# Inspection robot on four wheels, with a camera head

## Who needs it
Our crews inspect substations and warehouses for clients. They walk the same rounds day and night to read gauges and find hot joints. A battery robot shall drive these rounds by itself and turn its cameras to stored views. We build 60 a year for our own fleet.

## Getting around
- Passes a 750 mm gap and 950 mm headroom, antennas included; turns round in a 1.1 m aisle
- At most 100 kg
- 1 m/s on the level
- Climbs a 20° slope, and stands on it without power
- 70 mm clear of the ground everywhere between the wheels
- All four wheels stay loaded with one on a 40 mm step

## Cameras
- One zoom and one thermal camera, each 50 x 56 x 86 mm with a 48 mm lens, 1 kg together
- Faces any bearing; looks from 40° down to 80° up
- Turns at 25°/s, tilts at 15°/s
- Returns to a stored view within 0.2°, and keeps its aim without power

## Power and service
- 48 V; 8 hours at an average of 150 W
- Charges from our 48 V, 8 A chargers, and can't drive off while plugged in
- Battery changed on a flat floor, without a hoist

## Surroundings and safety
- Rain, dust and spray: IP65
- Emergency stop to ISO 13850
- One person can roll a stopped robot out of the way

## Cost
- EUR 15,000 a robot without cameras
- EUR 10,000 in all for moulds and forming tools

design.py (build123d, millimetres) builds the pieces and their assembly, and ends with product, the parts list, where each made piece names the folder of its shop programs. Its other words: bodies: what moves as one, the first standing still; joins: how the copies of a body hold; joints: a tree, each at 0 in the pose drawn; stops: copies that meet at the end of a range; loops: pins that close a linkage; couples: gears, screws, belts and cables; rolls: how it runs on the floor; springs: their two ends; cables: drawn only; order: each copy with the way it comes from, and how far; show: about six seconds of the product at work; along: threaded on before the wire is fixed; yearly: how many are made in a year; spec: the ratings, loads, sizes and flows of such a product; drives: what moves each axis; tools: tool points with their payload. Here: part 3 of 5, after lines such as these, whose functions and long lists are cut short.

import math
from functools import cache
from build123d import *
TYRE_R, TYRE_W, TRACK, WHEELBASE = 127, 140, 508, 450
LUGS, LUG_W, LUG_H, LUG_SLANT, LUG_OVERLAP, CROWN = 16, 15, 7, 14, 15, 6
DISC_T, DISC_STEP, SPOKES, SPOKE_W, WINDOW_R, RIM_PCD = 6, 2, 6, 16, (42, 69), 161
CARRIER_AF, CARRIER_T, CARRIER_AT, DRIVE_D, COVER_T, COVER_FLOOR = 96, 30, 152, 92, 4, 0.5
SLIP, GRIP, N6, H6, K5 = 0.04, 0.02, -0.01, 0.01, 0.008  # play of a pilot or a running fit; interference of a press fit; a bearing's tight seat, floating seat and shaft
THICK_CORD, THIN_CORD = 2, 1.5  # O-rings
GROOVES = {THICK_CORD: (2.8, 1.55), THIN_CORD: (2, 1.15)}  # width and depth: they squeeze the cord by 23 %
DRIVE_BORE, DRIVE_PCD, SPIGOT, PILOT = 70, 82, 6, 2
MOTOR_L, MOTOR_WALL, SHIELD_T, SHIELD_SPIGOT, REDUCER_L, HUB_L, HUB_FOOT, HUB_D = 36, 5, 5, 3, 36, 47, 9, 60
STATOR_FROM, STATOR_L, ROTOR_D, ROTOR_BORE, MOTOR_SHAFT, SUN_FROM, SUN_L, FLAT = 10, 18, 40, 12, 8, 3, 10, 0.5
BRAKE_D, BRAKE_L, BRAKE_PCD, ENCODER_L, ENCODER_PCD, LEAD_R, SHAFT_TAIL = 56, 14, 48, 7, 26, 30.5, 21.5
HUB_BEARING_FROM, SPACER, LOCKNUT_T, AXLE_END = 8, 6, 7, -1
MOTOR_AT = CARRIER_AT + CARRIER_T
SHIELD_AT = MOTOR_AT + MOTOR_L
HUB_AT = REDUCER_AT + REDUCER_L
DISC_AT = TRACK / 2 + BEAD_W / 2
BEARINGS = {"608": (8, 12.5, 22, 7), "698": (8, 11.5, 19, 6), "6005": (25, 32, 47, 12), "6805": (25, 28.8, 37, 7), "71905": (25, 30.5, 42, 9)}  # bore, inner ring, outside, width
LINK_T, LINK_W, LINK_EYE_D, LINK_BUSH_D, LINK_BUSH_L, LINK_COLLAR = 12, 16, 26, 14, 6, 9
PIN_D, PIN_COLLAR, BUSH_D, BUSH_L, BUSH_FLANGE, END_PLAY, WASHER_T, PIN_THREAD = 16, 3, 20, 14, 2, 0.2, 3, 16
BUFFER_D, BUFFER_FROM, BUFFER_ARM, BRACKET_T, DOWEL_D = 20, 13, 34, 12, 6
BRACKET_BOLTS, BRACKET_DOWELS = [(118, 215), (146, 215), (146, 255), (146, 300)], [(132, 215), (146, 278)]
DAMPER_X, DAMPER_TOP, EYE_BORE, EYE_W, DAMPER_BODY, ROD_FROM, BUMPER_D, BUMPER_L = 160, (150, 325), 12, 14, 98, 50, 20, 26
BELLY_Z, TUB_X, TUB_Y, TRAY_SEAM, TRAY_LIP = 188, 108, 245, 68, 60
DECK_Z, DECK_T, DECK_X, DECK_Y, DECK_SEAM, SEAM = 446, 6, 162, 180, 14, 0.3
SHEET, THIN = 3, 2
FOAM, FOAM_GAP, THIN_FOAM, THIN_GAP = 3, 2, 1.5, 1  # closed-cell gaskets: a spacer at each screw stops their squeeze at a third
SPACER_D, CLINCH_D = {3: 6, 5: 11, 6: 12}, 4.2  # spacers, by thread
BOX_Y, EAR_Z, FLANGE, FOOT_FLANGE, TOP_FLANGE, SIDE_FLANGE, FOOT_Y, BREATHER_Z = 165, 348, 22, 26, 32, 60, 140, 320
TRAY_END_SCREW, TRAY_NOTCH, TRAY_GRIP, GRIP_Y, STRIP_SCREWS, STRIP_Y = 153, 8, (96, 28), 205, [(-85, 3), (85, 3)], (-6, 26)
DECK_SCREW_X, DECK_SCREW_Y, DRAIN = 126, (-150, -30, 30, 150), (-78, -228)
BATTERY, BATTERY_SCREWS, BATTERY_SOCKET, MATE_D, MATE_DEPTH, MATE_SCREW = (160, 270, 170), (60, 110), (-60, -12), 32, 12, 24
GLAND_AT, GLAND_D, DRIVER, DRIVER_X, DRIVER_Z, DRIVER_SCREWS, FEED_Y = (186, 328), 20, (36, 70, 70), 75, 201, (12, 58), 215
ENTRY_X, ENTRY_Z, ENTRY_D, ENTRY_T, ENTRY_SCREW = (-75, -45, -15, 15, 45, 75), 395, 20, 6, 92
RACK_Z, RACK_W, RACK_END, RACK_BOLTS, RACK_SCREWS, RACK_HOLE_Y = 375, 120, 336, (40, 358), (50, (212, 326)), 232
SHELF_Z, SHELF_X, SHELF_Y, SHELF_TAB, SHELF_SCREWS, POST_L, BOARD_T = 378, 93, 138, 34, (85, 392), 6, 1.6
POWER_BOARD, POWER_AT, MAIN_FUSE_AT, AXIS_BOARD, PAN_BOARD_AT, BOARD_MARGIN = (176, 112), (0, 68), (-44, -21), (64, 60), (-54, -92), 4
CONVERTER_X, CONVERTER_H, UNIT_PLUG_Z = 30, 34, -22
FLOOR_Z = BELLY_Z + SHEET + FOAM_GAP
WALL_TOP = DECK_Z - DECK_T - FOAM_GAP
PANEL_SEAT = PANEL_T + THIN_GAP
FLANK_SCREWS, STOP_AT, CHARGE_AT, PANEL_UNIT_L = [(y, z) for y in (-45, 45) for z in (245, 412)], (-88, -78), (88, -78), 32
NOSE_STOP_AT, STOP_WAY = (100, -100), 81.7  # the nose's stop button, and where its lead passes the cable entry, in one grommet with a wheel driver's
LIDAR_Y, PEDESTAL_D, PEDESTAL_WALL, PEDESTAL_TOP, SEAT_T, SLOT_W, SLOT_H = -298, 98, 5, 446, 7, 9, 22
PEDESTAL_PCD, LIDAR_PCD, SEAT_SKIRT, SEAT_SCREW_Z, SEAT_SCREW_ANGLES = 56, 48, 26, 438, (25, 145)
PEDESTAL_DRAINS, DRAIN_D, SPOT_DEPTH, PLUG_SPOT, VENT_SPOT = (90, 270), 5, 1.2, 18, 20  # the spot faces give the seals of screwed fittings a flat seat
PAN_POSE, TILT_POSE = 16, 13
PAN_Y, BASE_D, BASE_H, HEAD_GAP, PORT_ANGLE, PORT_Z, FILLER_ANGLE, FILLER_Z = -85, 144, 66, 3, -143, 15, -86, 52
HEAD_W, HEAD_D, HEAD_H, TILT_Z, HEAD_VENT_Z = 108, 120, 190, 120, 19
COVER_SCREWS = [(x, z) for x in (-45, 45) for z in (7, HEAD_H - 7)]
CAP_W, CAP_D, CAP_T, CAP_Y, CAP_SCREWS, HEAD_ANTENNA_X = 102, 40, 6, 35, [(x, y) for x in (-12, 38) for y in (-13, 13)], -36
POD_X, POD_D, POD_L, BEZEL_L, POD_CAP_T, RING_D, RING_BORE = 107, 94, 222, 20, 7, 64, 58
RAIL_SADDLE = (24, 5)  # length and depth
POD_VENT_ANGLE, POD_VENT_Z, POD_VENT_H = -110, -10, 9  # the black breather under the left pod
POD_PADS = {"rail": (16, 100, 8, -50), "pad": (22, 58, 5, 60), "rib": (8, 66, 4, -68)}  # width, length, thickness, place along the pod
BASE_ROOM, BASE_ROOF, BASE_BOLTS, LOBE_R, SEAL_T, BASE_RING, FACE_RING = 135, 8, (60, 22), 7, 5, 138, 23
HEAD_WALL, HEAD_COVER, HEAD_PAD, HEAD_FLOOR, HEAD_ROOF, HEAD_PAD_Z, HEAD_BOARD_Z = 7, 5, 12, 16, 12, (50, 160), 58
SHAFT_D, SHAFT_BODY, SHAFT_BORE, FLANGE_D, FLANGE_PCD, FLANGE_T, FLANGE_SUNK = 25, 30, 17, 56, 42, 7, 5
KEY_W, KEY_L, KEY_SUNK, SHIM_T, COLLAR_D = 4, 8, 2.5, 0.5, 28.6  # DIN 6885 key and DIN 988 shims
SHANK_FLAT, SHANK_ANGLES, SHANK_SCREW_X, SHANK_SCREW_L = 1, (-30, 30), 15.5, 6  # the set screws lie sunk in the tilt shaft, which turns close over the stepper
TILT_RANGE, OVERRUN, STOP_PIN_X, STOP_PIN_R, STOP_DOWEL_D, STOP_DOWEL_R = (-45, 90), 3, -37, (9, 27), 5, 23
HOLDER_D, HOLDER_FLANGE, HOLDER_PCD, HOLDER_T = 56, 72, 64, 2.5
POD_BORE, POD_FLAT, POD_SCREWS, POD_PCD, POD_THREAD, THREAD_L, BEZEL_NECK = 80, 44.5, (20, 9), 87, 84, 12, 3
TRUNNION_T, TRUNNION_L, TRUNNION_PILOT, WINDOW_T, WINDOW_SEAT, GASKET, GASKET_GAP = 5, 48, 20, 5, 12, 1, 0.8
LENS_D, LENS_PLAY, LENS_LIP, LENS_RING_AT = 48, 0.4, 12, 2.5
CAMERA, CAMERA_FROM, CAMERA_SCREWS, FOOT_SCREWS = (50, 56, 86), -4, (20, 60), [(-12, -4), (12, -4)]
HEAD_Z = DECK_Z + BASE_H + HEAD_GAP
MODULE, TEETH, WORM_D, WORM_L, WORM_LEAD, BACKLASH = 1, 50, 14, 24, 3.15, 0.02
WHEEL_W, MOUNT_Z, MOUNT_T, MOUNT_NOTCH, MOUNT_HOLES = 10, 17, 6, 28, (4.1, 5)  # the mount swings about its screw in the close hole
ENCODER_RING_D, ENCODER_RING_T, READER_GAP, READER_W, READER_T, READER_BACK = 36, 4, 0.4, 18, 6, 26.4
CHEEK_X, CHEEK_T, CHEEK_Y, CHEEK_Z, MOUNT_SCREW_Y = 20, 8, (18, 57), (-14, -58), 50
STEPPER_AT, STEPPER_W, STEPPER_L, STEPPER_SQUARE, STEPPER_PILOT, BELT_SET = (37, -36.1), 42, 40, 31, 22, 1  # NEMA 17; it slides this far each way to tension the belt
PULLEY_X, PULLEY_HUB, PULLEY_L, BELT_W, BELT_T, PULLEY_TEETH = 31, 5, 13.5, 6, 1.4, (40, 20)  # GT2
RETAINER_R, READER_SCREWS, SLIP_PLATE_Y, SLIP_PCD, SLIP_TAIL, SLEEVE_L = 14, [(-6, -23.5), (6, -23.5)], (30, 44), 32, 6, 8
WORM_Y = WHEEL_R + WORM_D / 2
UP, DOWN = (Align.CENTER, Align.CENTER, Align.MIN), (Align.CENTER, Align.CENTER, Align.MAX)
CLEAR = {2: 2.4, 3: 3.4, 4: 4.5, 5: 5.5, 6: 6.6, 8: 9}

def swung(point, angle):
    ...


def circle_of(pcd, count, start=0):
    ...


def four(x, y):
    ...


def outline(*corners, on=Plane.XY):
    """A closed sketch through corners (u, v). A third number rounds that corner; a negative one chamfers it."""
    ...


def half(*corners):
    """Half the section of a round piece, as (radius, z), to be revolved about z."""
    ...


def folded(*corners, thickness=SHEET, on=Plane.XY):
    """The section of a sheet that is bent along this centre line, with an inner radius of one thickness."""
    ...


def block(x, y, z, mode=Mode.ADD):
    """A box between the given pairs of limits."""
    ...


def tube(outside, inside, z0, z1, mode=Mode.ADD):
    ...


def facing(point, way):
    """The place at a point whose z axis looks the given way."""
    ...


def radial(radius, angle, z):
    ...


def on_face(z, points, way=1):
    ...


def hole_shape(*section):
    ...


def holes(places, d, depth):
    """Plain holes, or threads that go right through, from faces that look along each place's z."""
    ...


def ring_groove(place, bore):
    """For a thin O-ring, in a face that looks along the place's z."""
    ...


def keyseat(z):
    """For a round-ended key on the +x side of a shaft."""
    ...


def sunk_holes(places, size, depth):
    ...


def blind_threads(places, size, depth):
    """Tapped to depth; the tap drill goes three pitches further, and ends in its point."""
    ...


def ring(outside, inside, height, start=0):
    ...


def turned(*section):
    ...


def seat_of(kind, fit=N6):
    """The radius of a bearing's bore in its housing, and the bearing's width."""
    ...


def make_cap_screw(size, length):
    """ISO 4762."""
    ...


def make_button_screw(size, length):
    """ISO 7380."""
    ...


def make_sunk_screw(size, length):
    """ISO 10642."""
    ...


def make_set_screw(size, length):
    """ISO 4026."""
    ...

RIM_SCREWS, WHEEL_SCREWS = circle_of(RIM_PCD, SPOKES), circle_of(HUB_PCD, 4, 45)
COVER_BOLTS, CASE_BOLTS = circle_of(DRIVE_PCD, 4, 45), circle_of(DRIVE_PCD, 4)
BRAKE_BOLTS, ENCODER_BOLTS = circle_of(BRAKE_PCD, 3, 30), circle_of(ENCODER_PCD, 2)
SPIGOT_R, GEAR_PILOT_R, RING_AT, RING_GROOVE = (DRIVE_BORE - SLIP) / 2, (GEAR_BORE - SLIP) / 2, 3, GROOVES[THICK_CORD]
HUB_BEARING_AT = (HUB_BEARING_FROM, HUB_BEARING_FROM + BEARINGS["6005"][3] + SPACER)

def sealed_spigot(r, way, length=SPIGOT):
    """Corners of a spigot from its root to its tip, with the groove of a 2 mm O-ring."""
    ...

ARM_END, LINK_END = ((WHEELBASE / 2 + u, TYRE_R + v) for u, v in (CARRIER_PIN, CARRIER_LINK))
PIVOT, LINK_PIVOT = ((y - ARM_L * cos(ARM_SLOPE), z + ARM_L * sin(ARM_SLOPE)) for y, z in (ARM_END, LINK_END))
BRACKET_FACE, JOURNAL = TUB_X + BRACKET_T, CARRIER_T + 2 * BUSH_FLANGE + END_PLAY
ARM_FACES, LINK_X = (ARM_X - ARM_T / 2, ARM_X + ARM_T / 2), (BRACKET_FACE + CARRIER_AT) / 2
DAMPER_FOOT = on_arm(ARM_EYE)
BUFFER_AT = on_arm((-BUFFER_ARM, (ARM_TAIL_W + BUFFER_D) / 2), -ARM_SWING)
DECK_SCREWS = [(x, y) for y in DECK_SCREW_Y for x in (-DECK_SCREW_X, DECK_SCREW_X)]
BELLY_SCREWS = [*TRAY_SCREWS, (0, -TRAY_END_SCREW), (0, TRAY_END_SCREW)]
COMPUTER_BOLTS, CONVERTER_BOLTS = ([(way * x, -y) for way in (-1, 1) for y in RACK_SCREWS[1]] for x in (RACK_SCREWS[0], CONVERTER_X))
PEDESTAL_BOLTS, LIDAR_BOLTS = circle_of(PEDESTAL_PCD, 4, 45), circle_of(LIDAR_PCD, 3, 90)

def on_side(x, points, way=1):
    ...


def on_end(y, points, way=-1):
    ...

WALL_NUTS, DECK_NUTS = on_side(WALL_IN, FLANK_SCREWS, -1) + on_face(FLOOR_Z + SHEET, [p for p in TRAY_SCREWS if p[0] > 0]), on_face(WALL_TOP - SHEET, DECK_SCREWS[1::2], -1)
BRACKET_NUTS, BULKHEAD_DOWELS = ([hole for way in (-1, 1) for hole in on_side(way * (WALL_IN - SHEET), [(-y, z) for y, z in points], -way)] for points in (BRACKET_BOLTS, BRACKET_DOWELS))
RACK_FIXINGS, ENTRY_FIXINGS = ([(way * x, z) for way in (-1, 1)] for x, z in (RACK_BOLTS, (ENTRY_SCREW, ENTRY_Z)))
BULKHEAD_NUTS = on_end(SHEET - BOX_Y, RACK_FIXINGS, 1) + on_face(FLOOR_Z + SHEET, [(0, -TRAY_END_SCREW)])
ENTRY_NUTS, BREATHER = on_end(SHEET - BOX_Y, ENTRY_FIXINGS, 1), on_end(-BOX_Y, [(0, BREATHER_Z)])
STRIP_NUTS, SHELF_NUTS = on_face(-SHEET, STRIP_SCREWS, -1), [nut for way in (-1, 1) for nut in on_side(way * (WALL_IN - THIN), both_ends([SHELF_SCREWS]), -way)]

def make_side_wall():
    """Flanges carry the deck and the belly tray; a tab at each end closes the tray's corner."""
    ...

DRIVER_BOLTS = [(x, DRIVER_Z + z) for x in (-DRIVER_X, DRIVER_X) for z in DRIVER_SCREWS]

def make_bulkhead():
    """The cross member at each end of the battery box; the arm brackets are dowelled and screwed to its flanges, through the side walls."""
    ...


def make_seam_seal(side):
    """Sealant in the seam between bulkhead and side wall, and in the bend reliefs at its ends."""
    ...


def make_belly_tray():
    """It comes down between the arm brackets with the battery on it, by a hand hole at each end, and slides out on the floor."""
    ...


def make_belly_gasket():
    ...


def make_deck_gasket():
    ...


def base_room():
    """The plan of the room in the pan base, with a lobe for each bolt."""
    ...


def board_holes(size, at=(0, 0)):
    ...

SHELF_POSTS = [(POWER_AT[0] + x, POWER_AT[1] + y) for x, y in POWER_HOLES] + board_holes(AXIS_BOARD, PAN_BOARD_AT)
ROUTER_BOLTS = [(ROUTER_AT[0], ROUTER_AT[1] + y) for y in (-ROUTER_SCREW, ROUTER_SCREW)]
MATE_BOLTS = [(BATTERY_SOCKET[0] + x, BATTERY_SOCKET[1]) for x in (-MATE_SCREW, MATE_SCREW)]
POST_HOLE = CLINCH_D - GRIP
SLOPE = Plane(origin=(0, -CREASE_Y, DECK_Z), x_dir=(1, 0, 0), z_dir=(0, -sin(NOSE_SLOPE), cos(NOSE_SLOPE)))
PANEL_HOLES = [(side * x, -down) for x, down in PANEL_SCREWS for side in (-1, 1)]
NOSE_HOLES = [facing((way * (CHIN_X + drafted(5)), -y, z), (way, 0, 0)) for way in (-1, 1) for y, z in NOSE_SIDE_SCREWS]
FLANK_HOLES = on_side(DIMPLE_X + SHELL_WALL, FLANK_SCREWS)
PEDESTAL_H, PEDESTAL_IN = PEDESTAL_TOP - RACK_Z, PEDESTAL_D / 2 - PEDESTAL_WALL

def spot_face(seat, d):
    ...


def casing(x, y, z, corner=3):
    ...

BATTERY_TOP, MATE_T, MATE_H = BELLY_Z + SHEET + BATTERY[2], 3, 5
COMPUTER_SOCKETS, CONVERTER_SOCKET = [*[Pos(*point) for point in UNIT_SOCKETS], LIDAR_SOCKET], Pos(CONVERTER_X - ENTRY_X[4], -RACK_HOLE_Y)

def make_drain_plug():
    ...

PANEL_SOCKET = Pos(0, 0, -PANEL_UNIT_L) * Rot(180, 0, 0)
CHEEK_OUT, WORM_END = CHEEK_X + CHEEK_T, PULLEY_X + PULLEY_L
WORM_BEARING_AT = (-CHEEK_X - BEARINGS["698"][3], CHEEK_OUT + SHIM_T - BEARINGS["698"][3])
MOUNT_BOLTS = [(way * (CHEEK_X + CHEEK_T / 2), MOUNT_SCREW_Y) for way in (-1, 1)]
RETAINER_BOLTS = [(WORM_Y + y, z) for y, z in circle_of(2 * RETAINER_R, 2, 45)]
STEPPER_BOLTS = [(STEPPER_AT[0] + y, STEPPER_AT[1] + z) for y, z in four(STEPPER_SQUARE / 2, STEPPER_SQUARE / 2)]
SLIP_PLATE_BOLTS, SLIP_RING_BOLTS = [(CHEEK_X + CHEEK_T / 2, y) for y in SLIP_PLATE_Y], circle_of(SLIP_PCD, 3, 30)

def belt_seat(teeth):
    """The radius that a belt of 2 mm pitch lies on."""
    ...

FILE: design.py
PULLEY_HUB_R, BELT_AT = 7.5, PULLEY_HUB + (PULLEY_L - PULLEY_HUB - BELT_W) / 2


@cache
def make_pulley(teeth, bore):
    r, rim = belt_seat(teeth), belt_seat(teeth) + 2.2
    with BuildPart() as pulley:
        revolve(half((bore / 2, 0), (PULLEY_HUB_R, 0), (PULLEY_HUB_R, PULLEY_HUB), (rim, PULLEY_HUB), (rim, PULLEY_HUB + 0.9), (r, PULLEY_HUB + 0.9),
                     (r, PULLEY_L - 0.9), (rim, PULLEY_L - 0.9), (rim, PULLEY_L), (bore / 2, PULLEY_L)), Axis.Z)
        holes([radial(PULLEY_HUB_R, 0, PULLEY_HUB / 2)], 3, PULLEY_HUB_R)
    return pulley.part


@cache
def make_belt():
    """In the plane of the mount's cheeks: x is the drive's y, and y its z."""
    big, small = (belt_seat(teeth) for teeth in PULLEY_TEETH)
    span = Vector(*STEPPER_AT) - Vector(WORM_Y, 0)
    line, spread = math.degrees(math.atan2(span.Y, span.X)), math.degrees(math.acos((big - small) / span.length))
    with BuildPart() as belt:
        with BuildSketch():
            for more, mode in ((BELT_T, Mode.ADD), (0, Mode.SUBTRACT)):
                a, b = ([Vector(*centre) + Vector(*swung((r + more, 0), line + turn)) for turn in (spread, back, -spread)] for centre, r, back in (((WORM_Y, 0), big, 180), (STEPPER_AT, small, 0)))
                with BuildLine():
                    ThreePointArc(*a), Line(a[2], b[2]), ThreePointArc(*b), Line(b[0], a[0])
                make_face(mode=mode)
        extrude(amount=BELT_W)
    return belt.part


@cache
def make_read_head():
    """It faces the middle of the ring, on the side away from the worm; z = 0 is the face that it is screwed to."""
    with BuildPart() as head:
        block((-READER_W / 2, READER_W / 2), (-READER_BACK, -ENCODER_RING_D / 2 - READER_GAP), (-READER_T, 0))
        holes(on_face(0, READER_SCREWS), CLEAR[2], READER_T)
    return head.part


# ---------------------------------------------------------------- pan base and head housing
PAN_SEAT = BASE_H - SEAL_T - 1
PAN_BEARING_AT = (PAN_SEAT - 2 * BEARINGS["71905"][3] - SPACER, PAN_SEAT - BEARINGS["71905"][3])
PAN_WHEEL_Z = PAN_BEARING_AT[0] - MOUNT_Z
FLANGE_BOLTS, HOLDER_BOLTS = circle_of(FLANGE_PCD, 4, 45), circle_of(HOLDER_PCD, 4, 45)
PAD_X, COVER_Y = HEAD_W / 2 - HEAD_PAD, HEAD_D / 2 - HEAD_COVER
SHAFT_R = (SHAFT_D + K5) / 2
CORE_Y, TILT_WHEEL_X = COVER_Y - THIN_GAP, HEAD_W / 2 - HEAD_PAD - MOUNT_Z


def pan_base_section(room=55):
    seat, low, high = seat_of("71905")[0], PAN_BEARING_AT[0], PAN_BEARING_AT[1]
    return half((room, 0), (BASE_D / 2, 0, -0.5), (BASE_D / 2, BASE_H, 4), (seat, BASE_H, -0.5), (seat, high), (seat - 2, high), (seat - 2, high - SPACER), (seat, high - SPACER), (seat, low, -0.5), (room, low))


PORT_SEAT, READER_THREAD = radial(BASE_D / 2 - SPOT_DEPTH, PORT_ANGLE, PORT_Z), 5


@cache
def make_pan_base():
    """Two angular-contact bearings stand back to back in it, and the pan drive hangs below them; the wheel is greased through the port at its foot."""
    with BuildPart() as base:
        revolve(pan_base_section(), Axis.Z)
        extrude(base_room(), PAN_BEARING_AT[0], mode=Mode.SUBTRACT)
        with BuildSketch():
            SlotArc(Edge.make_circle(42, start_angle=160, end_angle=380), 26)
        extrude(amount=BASE_H - BASE_ROOF, mode=Mode.SUBTRACT)
        blind_threads(on_face(0, four(*BASE_BOLTS), -1), 5, 12)
        ring_groove(facing((0, 0, 0), (0, 0, -1)), BASE_RING)
        for bolt, d in zip(MOUNT_BOLTS, MOUNT_HOLES):
            holes(on_face(BASE_H, [bolt]), d, BASE_H - PAN_BEARING_AT[0])
        blind_threads(on_face(PAN_BEARING_AT[0], READER_SCREWS, -1), 2, READER_THREAD)
        spot_face(PORT_SEAT, PLUG_SPOT)
        holes([PORT_SEAT], 10, 10)  # M10 x 1
        blind_threads([radial(BASE_D / 2, FILLER_ANGLE, FILLER_Z)], 6, 8)  # earth point
    return base.part


PAN_NUT_AT = PAN_WHEEL_Z - WHEEL_W / 2 - LOCKNUT_T
PAN_SHAFT_END = PAN_NUT_AT - 2
PAN_KEY_AT, PAN_JOURNAL = PAN_WHEEL_Z - BASE_H - HEAD_GAP, SHAFT_D - 0.01  # h5: it slides through both inner rings
PAN_THREAD = (PAN_SHAFT_END - BASE_H - HEAD_GAP, PAN_KEY_AT - WHEEL_W / 2 - 2)


def pan_shaft_section():
    shoulder, under, (end, relief), r = PAN_SEAT - BASE_H - HEAD_GAP, FLANGE_SUNK - FLANGE_T, PAN_THREAD, PAN_JOURNAL / 2
    return half((SHAFT_BORE / 2, end, -0.5), (SHAFT_D / 2, end, -1), (SHAFT_D / 2, relief), (11.3, relief), (11.3, relief + 2.5), (r, relief + 2.5), (r, shoulder), (SHAFT_BODY / 2, shoulder, -0.5),
                (SHAFT_BODY / 2, under), ((FLANGE_D - SLIP) / 2, under, -0.3), ((FLANGE_D - SLIP) / 2, FLANGE_SUNK, -0.5), (SHAFT_BORE / 2, FLANGE_SUNK, -1))


@cache
def make_pan_shaft():
    """z = 0 is the head's underside. A DIN 981 locknut on its M25 x 1.5 clamps wheel, collar and both inner rings against its shoulder."""
    with BuildPart() as shaft:
        revolve(pan_shaft_section(), Axis.Z)
        keyseat(PAN_KEY_AT)
        holes(on_face(FLANGE_SUNK, FLANGE_BOLTS), 4, FLANGE_T)
    return shaft.part


@cache
def make_slip_plate():
    with BuildPart() as plate:
        extrude(outline((-26, -22, 18), (CHEEK_OUT + 2, -22, 18), (CHEEK_OUT + 2, SLIP_PLATE_Y[1] + 7, 4), (CHEEK_X - 4, SLIP_PLATE_Y[1] + 7, 4), (CHEEK_X - 4, 22, 4), (-26, 22, 18)), -SHEET)
        holes(on_face(0, [(0, 0)]), 22.5, SHEET)
        holes(on_face(0, SLIP_PLATE_BOLTS), CLEAR[3], SHEET)
        holes(on_face(0, SLIP_RING_BOLTS), 3, SHEET)
    return plate.part


SLIP_RISE = PAN_SHAFT_END - PAN_WHEEL_Z - CHEEK_Z[1] + SHEET  # from the slip ring's flange to the shaft's end


@cache
def make_slip_ring():
    with BuildPart() as stator:
        tube(40, 0, -3, 0)
        tube(22, 10.06, 0, SLIP_RISE - 3)
        tube(22, 0, -SLIP_TAIL, -3)
        holes(on_face(0, SLIP_RING_BOLTS), CLEAR[3], 3)
    return stator.part


@cache
def make_slip_rotor():
    return turned((0, 2), (5, 2), (5, SLIP_RISE + SLEEVE_L, -0.5), (0, SLIP_RISE + SLEEVE_L))


@cache
def make_slip_sleeve():
    """Squeezed between the slip ring's rotor and the pan shaft, which it turns with."""
    return ring(SHAFT_BORE + 0.6, 9.6, SLEEVE_L, SLIP_RISE)


def head_window(on):
    x, pad, (low, high), top = HEAD_W / 2 - HEAD_WALL, PAD_X, HEAD_PAD_Z, HEAD_H - HEAD_ROOF
    side = [(x, HEAD_FLOOR, 10.5), (x, low - 10, 10.5), (pad, low, 10.5), (pad, top, 10.5)]
    return outline(*side, *[(-u, *rest) for u, *rest in side[::-1]], on=on)


def head_face(on, opening=False):
    with BuildSketch(on) as face:
        with Locations((0, HEAD_H / 2)):
            RectangleRounded(HEAD_W, HEAD_H, 3)
        if opening:
            add(head_window(Plane.XY), mode=Mode.SUBTRACT)
    return face.sketch


TILT_MOUNT_BOLTS = [(-x, TILT_Z - y) for x, y in MOUNT_BOLTS]
HEAD_CAP_BOLTS, HOLDER_THREAD = [(x, CAP_Y + y) for x, y in CAP_SCREWS], 8.5


@cache
def make_head_housing():
    """Floor, sides and roof in one; covers close its front and back."""
    with BuildPart() as housing:
        extrude(head_face(Plane.XZ, True), CORE_Y, both=True)
        for way in (-1, 1):
            with Locations(*on_side(way * HEAD_W / 2, [(0, TILT_Z)], way)):
                add(turned((0, 0), (HOLDER_D / 2 + 1, 0), (HOLDER_D / 2, -1), (HOLDER_D / 2, -HEAD_PAD), (0, -HEAD_PAD)), mode=Mode.SUBTRACT)
            blind_threads(on_side(way * HEAD_W / 2, [(y, TILT_Z + z) for y, z in HOLDER_BOLTS], way), 3, HOLDER_THREAD)
            blind_threads(on_end(way * CORE_Y, COVER_SCREWS, way), 3, 8)
        for bolt, d in zip(TILT_MOUNT_BOLTS, MOUNT_HOLES):
            holes(on_side(HEAD_W / 2, [bolt]), d, HEAD_PAD)
        holes(on_face(0, [(0, 0)], -1), FLANGE_D, FLANGE_SUNK)
        holes(on_face(0, [(0, 0)], -1), 20, HEAD_FLOOR)
        ring_groove(facing((0, 0, FLANGE_SUNK), (0, 0, -1)), FACE_RING)
        holes(on_face(FLANGE_SUNK, FLANGE_BOLTS, -1), CLEAR[4], HEAD_FLOOR - FLANGE_SUNK)
        blind_threads(on_face(HEAD_H, HEAD_CAP_BOLTS), 3, 7)
        holes(on_face(HEAD_H, [(HEAD_ANTENNA_X, CAP_Y)]), 10, HEAD_ROOF + 8)
    return housing.part


def head_plate():
    extrude(head_face(Plane.XY), HEAD_COVER)
    sunk_holes(on_face(HEAD_COVER, COVER_SCREWS), 3, HEAD_COVER)


@cache
def make_front_cover():
    with BuildPart() as cover:
        head_plate()
        holes(on_face(HEAD_COVER, [(0, HEAD_VENT_Z)]), 6, HEAD_COVER)
    return cover.part


HEAD_POSTS = board_holes(AXIS_BOARD, (0, HEAD_BOARD_Z))


@cache
def make_rear_cover():
    """The tilt board stands on its inside."""
    with BuildPart() as cover:
        head_plate()
        holes(on_face(HEAD_COVER, HEAD_POSTS), POST_HOLE, HEAD_COVER)
    return cover.part


@cache
def make_head_post():
    """Self-clinching, with its closed end flush in the cover."""
    with BuildPart() as post:
        tube(CLINCH_D, 0, 0, THIN + POST_L)
        tube(3, 0, THIN, THIN + POST_L, Mode.SUBTRACT)
    return post.part


@cache
def make_head_gasket():
    with BuildPart() as gasket:
        extrude(head_face(Plane.XY, True), THIN_FOAM)
        holes(on_face(THIN_FOAM, COVER_SCREWS), SPACER_D[3] + 0.2, THIN_FOAM)
    return gasket.part


@cache
def make_head_cap():
    with BuildPart() as cap:
        casing((-CAP_W / 2, CAP_W / 2), (-CAP_D / 2, CAP_D / 2), (0, CAP_T), 4)
        sunk_holes(on_face(CAP_T, CAP_SCREWS), 3, CAP_T)
        holes(on_face(CAP_T, [(HEAD_ANTENNA_X, 0)]), 12, CAP_T)  # M12 x 1
    return cap.part


# ---------------------------------------------------------------- tilt shaft and pods: z points along the lenses, y up
TILT_END = POD_X - POD_FLAT - TRUNNION_T
TILT_SHOULDER = TILT_WHEEL_X - WHEEL_W / 2 - SHIM_T
TILT_SEAL_AT = BEARINGS["6805"][3] + 2 - HEAD_PAD
POD_FRONT, POD_BACK = POD_L / 2 - BEZEL_L, POD_CAP_T - POD_L / 2
POD_BOLTS, CAP_SPIGOT = circle_of(POD_PCD, 4, 45), POD_BORE - 0.1


STOP_PIN_ANGLE = sum(TILT_RANGE) / 2 - 90
STOP_SPREAD = (TILT_RANGE[1] - TILT_RANGE[0]) / 2 + OVERRUN + math.degrees(math.asin((DOWEL_D + STOP_DOWEL_D) / 2 / STOP_DOWEL_R))
STOP_DOWELS, STOP_DOWEL_SUNK = on_face(-HEAD_PAD, [swung((0, -STOP_DOWEL_R), way * STOP_SPREAD) for way in (-1, 1)], -1), 6
HOLDER_READER = on_face(-HEAD_PAD, [(x, -y) for x, y in READER_SCREWS], -1)


@cache
def make_bearing_holder():
    """z = 0 is the housing's outer face. On one side its inner face carries the read head, on the other the two dowels that end the tilt."""
    seat, r, dowel = seat_of("6805")[0], (HOLDER_D - SLIP) / 2, (STOP_DOWEL_D - GRIP) / 2
    with BuildPart() as holder:
        revolve(half((seat, -HEAD_PAD, -0.5), *sealed_spigot(r, -1, HEAD_PAD)[::-1], (HOLDER_FLANGE / 2, 0), (HOLDER_FLANGE / 2, HOLDER_T, -0.3), (seat, HOLDER_T, -0.3), (seat, TILT_SEAL_AT),
                     (seat - 2, TILT_SEAL_AT), (seat - 2, TILT_SEAL_AT - 2), (seat, TILT_SEAL_AT - 2)), Axis.Z)
        sunk_holes(on_face(HOLDER_T, HOLDER_BOLTS), 3, HOLDER_T)
        blind_threads(HOLDER_READER, 2, READER_THREAD)
        with Locations(*STOP_DOWELS):
            add(hole_shape((0, 0), (dowel, 0), (dowel, -STOP_DOWEL_SUNK - 1), (0, -STOP_DOWEL_SUNK - 1 - 0.6 * dowel)), mode=Mode.SUBTRACT)
    return holder.part


SHANK_SCREWS = [radial(SHAFT_BODY / 2, angle, way * SHANK_SCREW_X) for way in (-1, 1) for angle in SHANK_ANGLES]
STOP_PIN, CABLE_HOLE = radial(SHAFT_BODY / 2, STOP_PIN_ANGLE, STOP_PIN_X), radial(SHAFT_BODY / 2, -90, 0)

def tilt_shaft_section():
    body = SHAFT_BODY / 2
    return half((SHAFT_BORE / 2, -TILT_END, -0.5), (SHAFT_R, -TILT_END, -0.8), (SHAFT_R, -PAD_X), (COLLAR_D / 2, -PAD_X), (COLLAR_D / 2, 1 - PAD_X), (body, 1 - PAD_X), (body, TILT_SHOULDER, -0.3),
                (SHAFT_R, TILT_SHOULDER), (SHAFT_R, TILT_END, -0.8), (SHAFT_BORE / 2, TILT_END, -0.5))


@cache
def make_tilt_shaft():
    """Along z. A shim at its shoulder takes out the end play; two set screws clamp each trunnion; the cables come in at its middle."""
    with BuildPart() as shaft:
        revolve(tilt_shaft_section(), Axis.Z)
        keyseat(TILT_WHEEL_X)
        holes(SHANK_SCREWS, 6, SHAFT_BODY / 2 - 6)
        holes([STOP_PIN], DOWEL_D - GRIP, SHAFT_BODY / 2 - 6)
        holes([CABLE_HOLE], 14, SHAFT_BODY / 2)
    return shaft.part


SHANK_R, SHANK_RING_AT = (SHAFT_BORE - SLIP) / 2, TRUNNION_T + 8
SHANK_GROOVE, SHANK_FLOOR = [SHANK_RING_AT + way * GROOVES[THIN_CORD][0] / 2 for way in (-1, 1)], SHAFT_BORE / 2 - GROOVES[THIN_CORD][1]
SHANK_FLATS = [POD_X - POD_FLAT - SHANK_SCREW_X + way * 3.5 for way in (-1, 1)]


def trunnion_section():
    r, end, pilot, (near, far) = SHANK_R, TRUNNION_T + TRUNNION_L, (TRUNNION_PILOT - SLIP) / 2, SHANK_GROOVE
    return half((5, -3, -1), (pilot, -3, -0.5), (pilot, 0), (FLANGE_D / 2, 0, -0.5), (FLANGE_D / 2, TRUNNION_T, -0.5), (r, TRUNNION_T),
                (r, near), (SHANK_FLOOR, near), (SHANK_FLOOR, far), (r, far), (r, end, -0.5), (5, end, -1))


@cache
def make_trunnion():
    """z = 0 lies on the pod's flat, and x points along the pod. A set screw bears on each of its two flats: they clock it without play, and the lip beyond them keeps it in."""
    with BuildPart() as trunnion:
        revolve(trunnion_section(), Axis.Z)
        with Locations(*[Rot(0, 0, angle) for angle in SHANK_ANGLES]):
            block((SHANK_R - SHANK_FLAT, SHANK_R + 1), (-SHANK_R, SHANK_R), SHANK_FLATS, Mode.SUBTRACT)
        sunk_holes(on_face(TRUNNION_T, four(*POD_SCREWS)), 4, TRUNNION_T)
    return trunnion.part


def pad_seat(kind):
    """How far from the pod's axis the flat under a pad lies: it is as wide as the pad."""
    return round(math.sqrt((POD_D / 2) ** 2 - (POD_PADS[kind][0] / 2) ** 2), 1)


def pad_place(kind, side):
    """On the pod whose outer side is +x or -x; the pad's x runs along the pod."""
    way = (0, 1, 0) if kind == "rail" else (side, 0, 0)
    return Plane(origin=Vector(way) * pad_seat(kind) + Vector(0, 0, POD_PADS[kind][3]), x_dir=(0, 0, 1), z_dir=way).location


def pad_screws(kind):
    return [(way * (POD_PADS[kind][1] / 2 - 12), 0) for way in (-1, 1)]


def pod_section():
    r, bore, thread, free, relief = POD_D / 2, POD_BORE / 2, POD_THREAD / 2, POD_THREAD / 2 + 0.3, POD_FRONT - THREAD_L
    return half((bore, POD_BACK, -1), (r, POD_BACK, -0.3), (r, POD_FRONT, -0.3), (free, POD_FRONT, -0.5), (free, POD_FRONT - BEZEL_NECK), (thread, POD_FRONT - BEZEL_NECK),
                (thread, relief), (free, relief), (free, relief - 3), (bore, relief - 3))


@cache
def make_pod_right():
    """The pod on the robot's right; its trunnion is on +x. M84 x 1.5 takes the bezel."""
    with BuildPart() as pod:
        revolve(pod_section(), Axis.Z)
        block((POD_FLAT, POD_D), (-POD_D / 2, POD_D / 2), (-FLANGE_D / 2 - 1, FLANGE_D / 2 + 1), Mode.SUBTRACT)
        holes(on_side(POD_FLAT, [(0, 0)]), TRUNNION_PILOT, 12)
        ring_groove(facing((POD_FLAT, 0, 0), (1, 0, 0)), FACE_RING)
        holes(on_side(POD_FLAT, [(y, z) for z, y in four(*POD_SCREWS)]), 4, 12)
        for kind, (_, length, _, _) in POD_PADS.items():
            with Locations(pad_place(kind, -1)):
                Box(length, POD_D, 10, align=UP, mode=Mode.SUBTRACT)
            holes([pad_place(kind, -1) * Pos(*at) for at in pad_screws(kind)], 3, 10)
        blind_threads(on_face(POD_BACK, POD_BOLTS, -1), 3, 10)
    return pod.part


POD_VENT_SEAT = radial(POD_D / 2 - SPOT_DEPTH, POD_VENT_ANGLE, POD_VENT_Z)


@cache
def make_pod_left():
    with BuildPart() as pod:
        add(make_pod_right())
        mirror(about=Plane.YZ, mode=Mode.REPLACE)
        spot_face(POD_VENT_SEAT, VENT_SPOT)
        holes([POD_VENT_SEAT], 10, 10)  # M10 x 1
    return pod.part


def pod_pad(kind):
    width, length, thickness, _ = POD_PADS[kind]
    with BuildPart() as pad:
        casing((-length / 2 + SEAM, length / 2 - SEAM), (-width / 2, width / 2), (0, thickness), 7 if kind == "rail" else 3)
        sunk_holes(on_face(thickness, pad_screws(kind)), 3, thickness)
    return pad.part


@cache
def make_pod_rail():
    width, _, thickness, _ = POD_PADS["rail"]
    with BuildPart() as rail:
        add(pod_pad("rail"))
        block((-RAIL_SADDLE[0] / 2, RAIL_SADDLE[0] / 2), (-width, width), (thickness - RAIL_SADDLE[1], thickness), Mode.SUBTRACT)
    return rail.part


@cache
def make_pod_pad():
    return pod_pad("pad")


@cache
def make_pod_rib():
    return pod_pad("rib")


GLASS_AT = BEZEL_L - WINDOW_SEAT + GASKET_GAP
RING_AT_Z = GLASS_AT + WINDOW_T + GASKET_GAP
RING_L = BEZEL_L - RING_AT_Z
RING_PINS = on_face(RING_L, circle_of(RING_BORE + 2.4, 2, 90))


LENS_BORE, LENS_GROOVE = LENS_D + LENS_PLAY, [LENS_RING_AT + way * RING_GROOVE[0] / 2 for way in (1, -1)]
LENS_FLOOR = LENS_D / 2 + RING_GROOVE[1]


@cache
def make_bezel():
    """z = 0 lies on the pod's end, with an O-ring in the neck behind it. M64 x 1 takes the ring that holds the window. A cone leads the camera's lens into an O-ring, which centres and carries it."""
    seat, thread, ring_r, lens = BEZEL_L - WINDOW_SEAT, POD_THREAD / 2, RING_D / 2, LENS_BORE / 2
    return turned((37, -THREAD_L, -0.5), (thread, -THREAD_L, -1), (thread, -BEZEL_NECK), (thread - 1.2, -BEZEL_NECK), (thread - 1.2, 0), (POD_D / 2, 0, -0.3), (POD_D / 2, BEZEL_L, 4), (ring_r, BEZEL_L),
                  (ring_r, RING_AT_Z - 1), (ring_r + 0.3, RING_AT_Z - 1), (ring_r + 0.3, RING_AT_Z - 3), (ring_r - 0.55, RING_AT_Z - 3), (ring_r - 0.55, seat), (lens, seat),
                  (lens, LENS_GROOVE[0]), (LENS_FLOOR, LENS_GROOVE[0]), (LENS_FLOOR, LENS_GROOVE[1]), (lens, LENS_GROOVE[1]), (lens, seat - LENS_LIP, -3.5), (37, seat - LENS_LIP))


@cache
def make_window_ring():
    """Two holes take a pin spanner."""
    with BuildPart() as window_ring:
        revolve(half((RING_BORE / 2, 0), (RING_D / 2, 0, -0.6), (RING_D / 2, RING_L), (RING_BORE / 2, RING_L, -0.3)), Axis.Z)
        holes(RING_PINS, 1.2, 2)
    return window_ring.part


@cache
def make_window_gasket():
    return ring(62, 56, GASKET)


@cache
def make_pod_cap():
    """z = 0 lies on the pod's end."""
    with BuildPart() as cap:
        revolve(half((0, -POD_CAP_T), (POD_D / 2, -POD_CAP_T, -0.5), (POD_D / 2, 0), *sealed_spigot(CAP_SPIGOT / 2, 1), (0, SPIGOT)), Axis.Z)
        holes(on_face(-POD_CAP_T, POD_BOLTS, -1), CLEAR[3], POD_CAP_T)
        blind_threads(on_face(SPIGOT, FOOT_SCREWS), 4, 8)
    return cap.part


@cache
def make_camera_bracket():
    """It holds the camera's back, and gives enough for the bezel to centre the lens."""
    foot, tray = POD_BACK + SPIGOT + SHEET / 2, -(CAMERA[1] + SHEET) / 2
    with BuildPart() as bracket:
        extrude(folded((8, foot), (tray, foot), (tray, CAMERA_SCREWS[1] + 10), on=Plane.YZ), 21, both=True)
        holes(on_face(foot + SHEET / 2, FOOT_SCREWS), CLEAR[4], SHEET)
        holes(on_end(-CAMERA[1] / 2 - SHEET, [(0, z) for z in CAMERA_SCREWS]), CLEAR[4], SHEET)
    return bracket.part


@cache
def make_camera():
    """The zoom camera and the thermal camera have the same case."""
    w, h, length = CAMERA
    front, rim = CAMERA_FROM + length, POD_FRONT + BEZEL_L - WINDOW_SEAT - 0.5
    with BuildPart() as camera:
        casing((-w / 2, w / 2), (-h / 2, h / 2), (CAMERA_FROM, front), 6)
        revolve(half((0, front), (LENS_D / 2, front), (LENS_D / 2, rim, -1), (21, rim), (20, rim - 2), (16, rim - 2), (15, rim - 4), (11, rim - 4), (6, rim - 2, 12), (0, rim - 2)), Axis.Z)
        tube(8, 0, CAMERA_FROM - 8, CAMERA_FROM)  # the keyed plug of its lead, which passes the trunnion
        holes(on_end(-h / 2, [(0, z) for z in CAMERA_SCREWS]), 4, 8)
    return camera.part


# ---------------------------------------------------------------- where the copies stand
CORNERS = {"front right": (-1, -1), "front left": (1, -1), "rear right": (-1, 1), "rear left": (1, 1)}  # side (x), end (y)
ENDS, FLIP, HERE = [Rot(0, 0, 0), Rot(0, 0, 180)], Rot(180, 0, 0), [Pos(0, 0, 0)]
AXLES = [Plane((0, end * WHEELBASE / 2, TYRE_R), (0, side, 0), (side, 0, 0)).location for side, end in CORNERS.values()]
TYRES = [Plane((side * TRACK / 2, end * WHEELBASE / 2, TYRE_R), (0, -1, 0), (1, 0, 0)).location * Rot(0, 0, 90 / LUGS) for side, end in CORNERS.values()]
DAMPERS = [Plane((side * DAMPER_X, end * DAMPER_TOP[0], DAMPER_TOP[1]), (1, 0, 0), (0, end * (DAMPER_FOOT[0] - DAMPER_TOP[0]), DAMPER_FOOT[1] - DAMPER_TOP[1])).location for side, end in CORNERS.values()]
NOSE_SLOPE_AT, TAIL_SLOPE_AT = SLOPES = [end * SLOPE.location for end in ENDS]
BASE, PEDESTAL = Pos(0, PAN_Y, DECK_Z), Pos(0, LIDAR_Y, RACK_Z)
HEAD = Pos(0, PAN_Y, HEAD_Z) * Rot(0, 0, PAN_POSE)
TILT = HEAD * Pos(0, 0, TILT_Z) * Rot(90 - TILT_POSE, 0, 0)
TILT_SHAFT = TILT * Plane((0, 0, 0), (0, 0, 1), (1, 0, 0)).location
PODS = [TILT * Pos(side * POD_X, 0, 0) for side in (-1, 1)]
DRIVES = [BASE * Pos(0, 0, PAN_WHEEL_Z), HEAD * Plane((TILT_WHEEL_X, 0, TILT_Z), (0, -1, 0), (1, 0, 0)).location]  # pan, tilt
WHEEL_TURNS = (PAN_POSE, -TILT_POSE)
WORM_WHEELS = [drive * Rot(0, 0, turn) for drive, turn in zip(DRIVES, WHEEL_TURNS)]
WORMS = [drive * Plane((0, WORM_Y, 0), (0, 1, 0), (1, 0, 0)).location * Rot(0, 0, (turn - 90) * TEETH) for drive, turn in zip(DRIVES, WHEEL_TURNS)]
STEPPERS = [drive * Plane((CHEEK_X, *STEPPER_AT), (0, 1, 0), (1, 0, 0)).location for drive in DRIVES]
HEAD_FACES = [HEAD * Rot(0, 0, turn) * Plane((0, -CORE_Y, 0), (1, 0, 0), (0, -1, 0)).location for turn in (0, 180)]  # front, rear
HOLDERS = [HEAD * Plane((side * HEAD_W / 2, 0, TILT_Z), (0, 1, 0), (side, 0, 0)).location for side in (-1, 1)]
TRUNNIONS = [pod * Plane((-side * POD_FLAT, 0, 0), (0, 0, 1), (-side, 0, 0)).location for pod, side in zip(PODS, (-1, 1))]
SLIP_FLANGE = DRIVES[0] * Pos(0, 0, CHEEK_Z[1] - SHEET)
POWER_PCB, PAN_PCB = Pos(*POWER_AT, SHELF_Z + POST_L), Pos(*PAN_BOARD_AT, SHELF_Z + POST_L)
TILT_PCB = HEAD_FACES[1] * Pos(0, HEAD_BOARD_Z, THIN_GAP + HEAD_COVER - THIN - POST_L) * FLIP
HEAD_CAP = HEAD * Pos(0, CAP_Y, HEAD_H)
RECEIVER = HEAD_CAP * Pos(HEAD_ANTENNA_X, 0, CAP_T)


def within(frames, places):
    return [frame * place for frame in frames for place in places]


def at(frames, z=0, points=((0, 0),), way=1):
    """Places at a height in each of the frames; way = -1 turns them over."""
    return within(frames, [Pos(x, y, z) * (FLIP if way < 0 else Pos()) for x, y in points])


def outboard(x, points, way=1):
    """Places at each corner, x from the centre line, that look outward (or inward)."""
    return [facing((side * x, end * y, z), (way * side, 0, 0)) for side, end in CORNERS.values() for y, z in points]


def by_corner(*lists):
    """Several lists of places at the four corners as one, corner after corner."""
    return [place for k in range(4) for some in lists for place in some[k * len(some) // 4:(k + 1) * len(some) // 4]]


def both_faces(x, thickness, points):
    return outboard(x + thickness / 2, points), outboard(x - thickness / 2, points, -1)


def upright(x, point):
    """The middle plane of a flat piece at each corner."""
    return [Plane((side * x, end * point[0], point[1]), (0, end, 0), (end, 0, 0)).location for side, end in CORNERS.values()]


def on_deck(point, z=0):
    return [Pos(*point, DECK_Z + z)]


def pads(kind):
    return [pod * pad_place(kind, side) for pod, side in zip(PODS, (-1, 1))]


MOTOR_BEARINGS = within(AXLES, [Pos(0, 0, MOTOR_AT + MOTOR_WALL - BEARINGS["608"][3]), Pos(0, 0, SHIELD_AT - SHIELD_SPIGOT)])
HUB_BEARINGS = within(AXLES, [Pos(0, 0, HUB_AT + z) for z in HUB_BEARING_AT])
WORM_BEARINGS = within(WORMS, [Pos(0, 0, z) for z in WORM_BEARING_AT])
PAN_BEARINGS, HEAD_BEARINGS = [BASE * Pos(0, 0, z) for z in PAN_BEARING_AT], at(HOLDERS, -HEAD_PAD)
COMPUTER_AT, CONVERTERS = at(HERE, RACK_Z - SHEET), at(ENDS[1:], RACK_Z - SHEET, [(-CONVERTER_X, 0), (CONVERTER_X, 0)])
DRIVERS, PANEL_UNITS = at(ENDS, DRIVER_Z, [(-DRIVER_X, -BOX_Y), (DRIVER_X, -BOX_Y)]), at([TAIL_SLOPE_AT], 0, [STOP_AT, CHARGE_AT]) + at([NOSE_SLOPE_AT], 0, [NOSE_STOP_AT])
IN_GROOVE = GROOVES[THIN_CORD][1] / 2


def pin_ends(more):
    """At the outer ends of both pins of each corner, and behind them."""
    out = PIN_COLLAR + JOURNAL + more
    return (by_corner(outboard(BRACKET_FACE + out, [PIVOT]), outboard(ARM_FACES[1] + out, [ARM_END])),
            by_corner(outboard(TUB_X - more, [PIVOT], -1), outboard(ARM_FACES[0] - more, [ARM_END], -1)))


def link_ends(out):
    """One sleeve stands on the bracket and looks outward, the other on the carrier and looks inward."""
    return by_corner(outboard(BRACKET_FACE + out, [LINK_PIVOT]), outboard(CARRIER_AT - out, [LINK_END], -1))


SLEEVE_END = LINK_COLLAR + EYE_W + END_PLAY
BUFFER_END = BRACKET_FACE + BUFFER_FROM + EYE_W + END_PLAY
SOCKETS = within(AXLES, [radial(CARRIER_AF / 2, 90, CARRIER_AT + CARRIER_T / 2)])
places = {
    "Wall nut": within(ENDS, WALL_NUTS), "Deck nut": within(ENDS, DECK_NUTS), "Bracket nut": within(ENDS, BRACKET_NUTS),
    "Bulkhead nut": within(ENDS, BULKHEAD_NUTS), "Entry nut": within(ENDS, ENTRY_NUTS), "Breather": within(ENDS, BREATHER),
    "Strip nut": within(at(HERE, WALL_TOP), STRIP_NUTS), "Shelf nut": SHELF_NUTS, "Router nut": at(HERE, SHELF_Z - THIN, ROUTER_BOLTS, -1), "Mate nut": at(HERE, SHELF_Z - THIN, MATE_BOLTS, -1),
    "Belly spacer": at(HERE, BELLY_Z + SHEET, BELLY_SCREWS), "Deck spacer": at(HERE, WALL_TOP, DECK_SCREWS + STRIP_SCREWS),
    "Panel spacer": at(SLOPES, -PANEL_SEAT, PANEL_HOLES), "Head spacer": at(HEAD_FACES, 0, COVER_SCREWS),
    "Unit plug": within(COMPUTER_AT, COMPUTER_SOCKETS) + within(CONVERTERS, [CONVERTER_SOCKET]), "Panel plug": within(PANEL_UNITS, [PANEL_SOCKET]),
    "Bracket screw": outboard(BRACKET_FACE, BRACKET_BOLTS),
    "Driver screw": within(ENDS, on_end(SHEET - BOX_Y, DRIVER_BOLTS, 1)),
    "Entry screw": within(ENDS, on_end(-BOX_Y - ENTRY_T, ENTRY_FIXINGS)),
    "Rack screw": within(ENDS, on_end(-BOX_Y - SHEET, RACK_FIXINGS)),
    "Unit screw": at(ENDS[:1], RACK_Z, COMPUTER_BOLTS) + at(ENDS[1:], RACK_Z, CONVERTER_BOLTS),
    "Shelf screw": outboard(TUB_X, [SHELF_SCREWS]),
    "Board screw": at(HERE, SHELF_Z + POST_L + BOARD_T, SHELF_POSTS) + at([TILT_PCB], BOARD_T, board_holes(AXIS_BOARD)),
    "Router screw": at(HERE, SHELF_Z + THIN, ROUTER_BOLTS),
    "Mate screw": at(HERE, SHELF_Z + MATE_T, MATE_BOLTS),
    "Battery screw": at(HERE, BELLY_Z, four(*BATTERY_SCREWS), -1),
    "Belly screw": at(HERE, BELLY_Z, BELLY_SCREWS, -1),
    "Nose screw": within(ENDS, NOSE_HOLES),
    "Flank post": within(ENDS, on_side(TUB_X, FLANK_SCREWS)), "Flank screw": within(ENDS, FLANK_HOLES),
    "Panel screw": at(SLOPES, 0, PANEL_HOLES),
    "Deck screw": at(HERE, DECK_Z, DECK_SCREWS + STRIP_SCREWS),
    "Pedestal screw": at([PEDESTAL], PEDESTAL_WALL, PEDESTAL_BOLTS),
    "Lidar screw": at([PEDESTAL], PEDESTAL_H, LIDAR_BOLTS, -1),
    "Seat screw": [PEDESTAL * radial(PEDESTAL_IN - SLIP + 5, angle, SEAT_SCREW_Z - RACK_Z) for angle in SEAT_SCREW_ANGLES],
    "Pivot screw": pin_ends(WASHER_T)[0],
    "Pin screw": pin_ends(WASHER_T)[1],
    "Buffer screw": outboard(BUFFER_END + 1.6, [BUFFER_AT]),
    "Damper top screw": outboard(DAMPER_X + EYE_W / 2 + END_PLAY + 1.6, [DAMPER_TOP]),
    "Damper foot screw": outboard(DAMPER_X + EYE_W / 2 + END_PLAY + 1.6, [DAMPER_FOOT]),
    "Link screw": link_ends(SLEEVE_END + 1.6),
    "Cover screw": at(AXLES, CARRIER_AT - COVER_T, COVER_BOLTS, -1),
    "Case screw": at(AXLES, HUB_AT + HUB_FOOT, CASE_BOLTS),
    "Brake screw": at(AXLES, MOTOR_AT - SPIGOT - BRAKE_L, BRAKE_BOLTS, -1),
    "Encoder screw": at(AXLES, MOTOR_AT - SPIGOT - BRAKE_L - ENCODER_L, ENCODER_BOLTS, -1),
    "Rim screw": at(AXLES, DISC_AT + DISC_T, RIM_SCREWS),
    "Wheel screw": at(AXLES, DISC_AT + DISC_T, WHEEL_SCREWS),
    "Base screw": at([BASE], -DECK_T, four(*BASE_BOLTS), -1),
    "Pan mount screw": at([BASE], BASE_H, MOUNT_BOLTS),
    "Tilt mount screw": within([HEAD], on_side(HEAD_W / 2, TILT_MOUNT_BOLTS)),
    "Retainer screw": within(DRIVES, on_side(CHEEK_OUT + SHIM_T + THIN, RETAINER_BOLTS)),
    "Stepper screw": within(DRIVES, on_side(CHEEK_OUT, STEPPER_BOLTS)),
    "Read head screw": at(DRIVES, MOUNT_Z - READER_T, READER_SCREWS, -1),
    "Worm pulley screw": within(WORMS, [radial(4 - FLAT + 4, 0, PULLEY_X + PULLEY_HUB / 2)]),
    "Motor pulley screw": within(STEPPERS, [radial(2.5 - FLAT + 5, 0, PULLEY_X - CHEEK_X + PULLEY_HUB / 2)]),
    "Tilt set screw": [TILT_SHAFT * place * Pos(0, 0, SHANK_R - SHANK_FLAT + SHANK_SCREW_L - SHAFT_BODY / 2) for place in SHANK_SCREWS],
    "Slip plate screw": at([SLIP_FLANGE], 0, SLIP_PLATE_BOLTS, -1),
    "Slip ring screw": at([SLIP_FLANGE], -3, SLIP_RING_BOLTS, -1),
    "Flange screw": at([HEAD], HEAD_FLOOR, FLANGE_BOLTS),
    "Holder screw": at(HOLDERS, HOLDER_T, HOLDER_BOLTS),
    "Head cover screw": at(HEAD_FACES, THIN_GAP + HEAD_COVER, COVER_SCREWS),
    "Head cap screw": at([HEAD_CAP], CAP_T, CAP_SCREWS),
    "Earth screw": [BASE * radial(BASE_D / 2, FILLER_ANGLE, FILLER_Z)],
    "Trunnion screw": at(TRUNNIONS, TRUNNION_T, four(*POD_SCREWS)),
    "Rail screw": at(pads("rail"), POD_PADS["rail"][2], pad_screws("rail")),
    "Pad screw": [pod * pad_place(kind, side) * Pos(*point, POD_PADS[kind][2]) for pod, side in zip(PODS, (-1, 1)) for kind in ("pad", "rib") for point in pad_screws(kind)],
    "Pod cap screw": at(PODS, -POD_L / 2, POD_BOLTS, -1),
    "Foot screw": at(PODS, POD_BACK + SPIGOT + SHEET, FOOT_SCREWS),
    "Camera screw": within(PODS, on_end(-CAMERA[1] / 2 - SHEET, [(0, z) for z in CAMERA_SCREWS])),
}
SCREW_KINDS = {"ISO4762": make_cap_screw, "ISO7380": make_button_screw, "ISO10642": make_sunk_screw, "ISO4026": make_set_screw}
SCREWS = {
    "Bracket screw": ("ISO7380", 6, 25), "Driver screw": ("ISO7380", 4, 10), "Entry screw": ("ISO7380", 4, 12), "Rack screw": ("ISO7380", 5, 10), "Unit screw": ("ISO7380", 4, 10),
    "Shelf screw": ("ISO7380", 4, 10), "Board screw": ("ISO7380", 3, 6), "Router screw": ("ISO7380", 3, 6), "Mate screw": ("ISO7380", 3, 8), "Battery screw": ("ISO7380", 6, 12), "Belly screw": ("ISO7380", 5, 12),
    "Nose screw": ("ISO7380", 5, 10), "Flank screw": ("ISO7380", 5, 10), "Panel screw": ("ISO7380", 3, 6), "Deck screw": ("ISO10642", 6, 16), "Pedestal screw": ("ISO7380", 3, 8),
    "Lidar screw": ("ISO4762", 4, 14), "Seat screw": ("ISO4026", 4, 5), "Pivot screw": ("ISO7380", 8, 16), "Pin screw": ("ISO7380", 8, 16), "Buffer screw": ("ISO4762", 8, 40), "Damper top screw": ("ISO4762", 8, 60),
    "Damper foot screw": ("ISO4762", 8, 35), "Link screw": ("ISO7380", 8, 35), "Cover screw": ("ISO7380", 5, 45), "Case screw": ("ISO4762", 5, 60), "Brake screw": ("ISO4762", 3, 20),
    "Encoder screw": ("ISO7380", 3, 12), "Rim screw": ("ISO7380", 5, 16), "Wheel screw": ("ISO7380", 5, 16), "Base screw": ("ISO10642", 5, 16), "Pan mount screw": ("ISO7380", 4, 40),
    "Tilt mount screw": ("ISO7380", 4, 20), "Retainer screw": ("ISO7380", 3, 6), "Stepper screw": ("ISO4762", 3, 12), "Read head screw": ("ISO4762", 2, 10),
    "Worm pulley screw": ("ISO4026", 3, 4), "Motor pulley screw": ("ISO4026", 3, 5), "Tilt set screw": ("ISO4026", 6, SHANK_SCREW_L),
    "Slip plate screw": ("ISO7380", 3, 8), "Slip ring screw": ("ISO7380", 3, 6), "Flange screw": ("ISO4762", 4, 16), "Holder screw": ("ISO10642", 3, 10),
    "Head cover screw": ("ISO10642", 3, 12), "Head cap screw": ("ISO10642", 3, 12), "Earth screw": ("ISO7380", 6, 6), "Trunnion screw": ("ISO10642", 4, 10), "Rail screw": ("ISO10642", 3, 12),
    "Pad screw": ("ISO10642", 3, 10), "Pod cap screw": ("ISO7380", 3, 16), "Foot screw": ("ISO4762", 4, 10), "Camera screw": ("ISO7380", 4, 10),
}


def screws(name):
    kind, size, length = SCREWS[name]
    return [place * SCREW_KINDS[kind](size, length) for place in places[name]]


def copies(part, where):
    return [place * part for place in where]


if __name__ == "__main__":
    assembly = Compound(children=[
        # frame
        *copies(make_side_wall(), ENDS),  # Side wall
        *copies(make_bulkhead(), ENDS),  # Bulkhead

        *copies(make_seam_seal(-1), ENDS),  # Seam seal right
        *copies(make_seam_seal(1), ENDS),  # Seam seal left
        *copies(make_belly_tray(), HERE),  # Belly tray
        *copies(make_belly_gasket(), at(HERE, FLOOR_Z - (FOAM + FOAM_GAP) / 2)),  # Belly gasket
        *copies(ring(SPACER_D[5], 5.3, FOAM_GAP), places["Belly spacer"]),  # Belly spacer
        *copies(make_drain_plug(), at(HERE, BELLY_Z, [DRAIN], -1)),  # Drain plug
        *copies(make_deck_gasket(), at(HERE, WALL_TOP - (FOAM - FOAM_GAP) / 2)),  # Deck gasket
        *copies(ring(SPACER_D[6], 6.4, FOAM_GAP), places["Deck spacer"]),  # Deck spacer
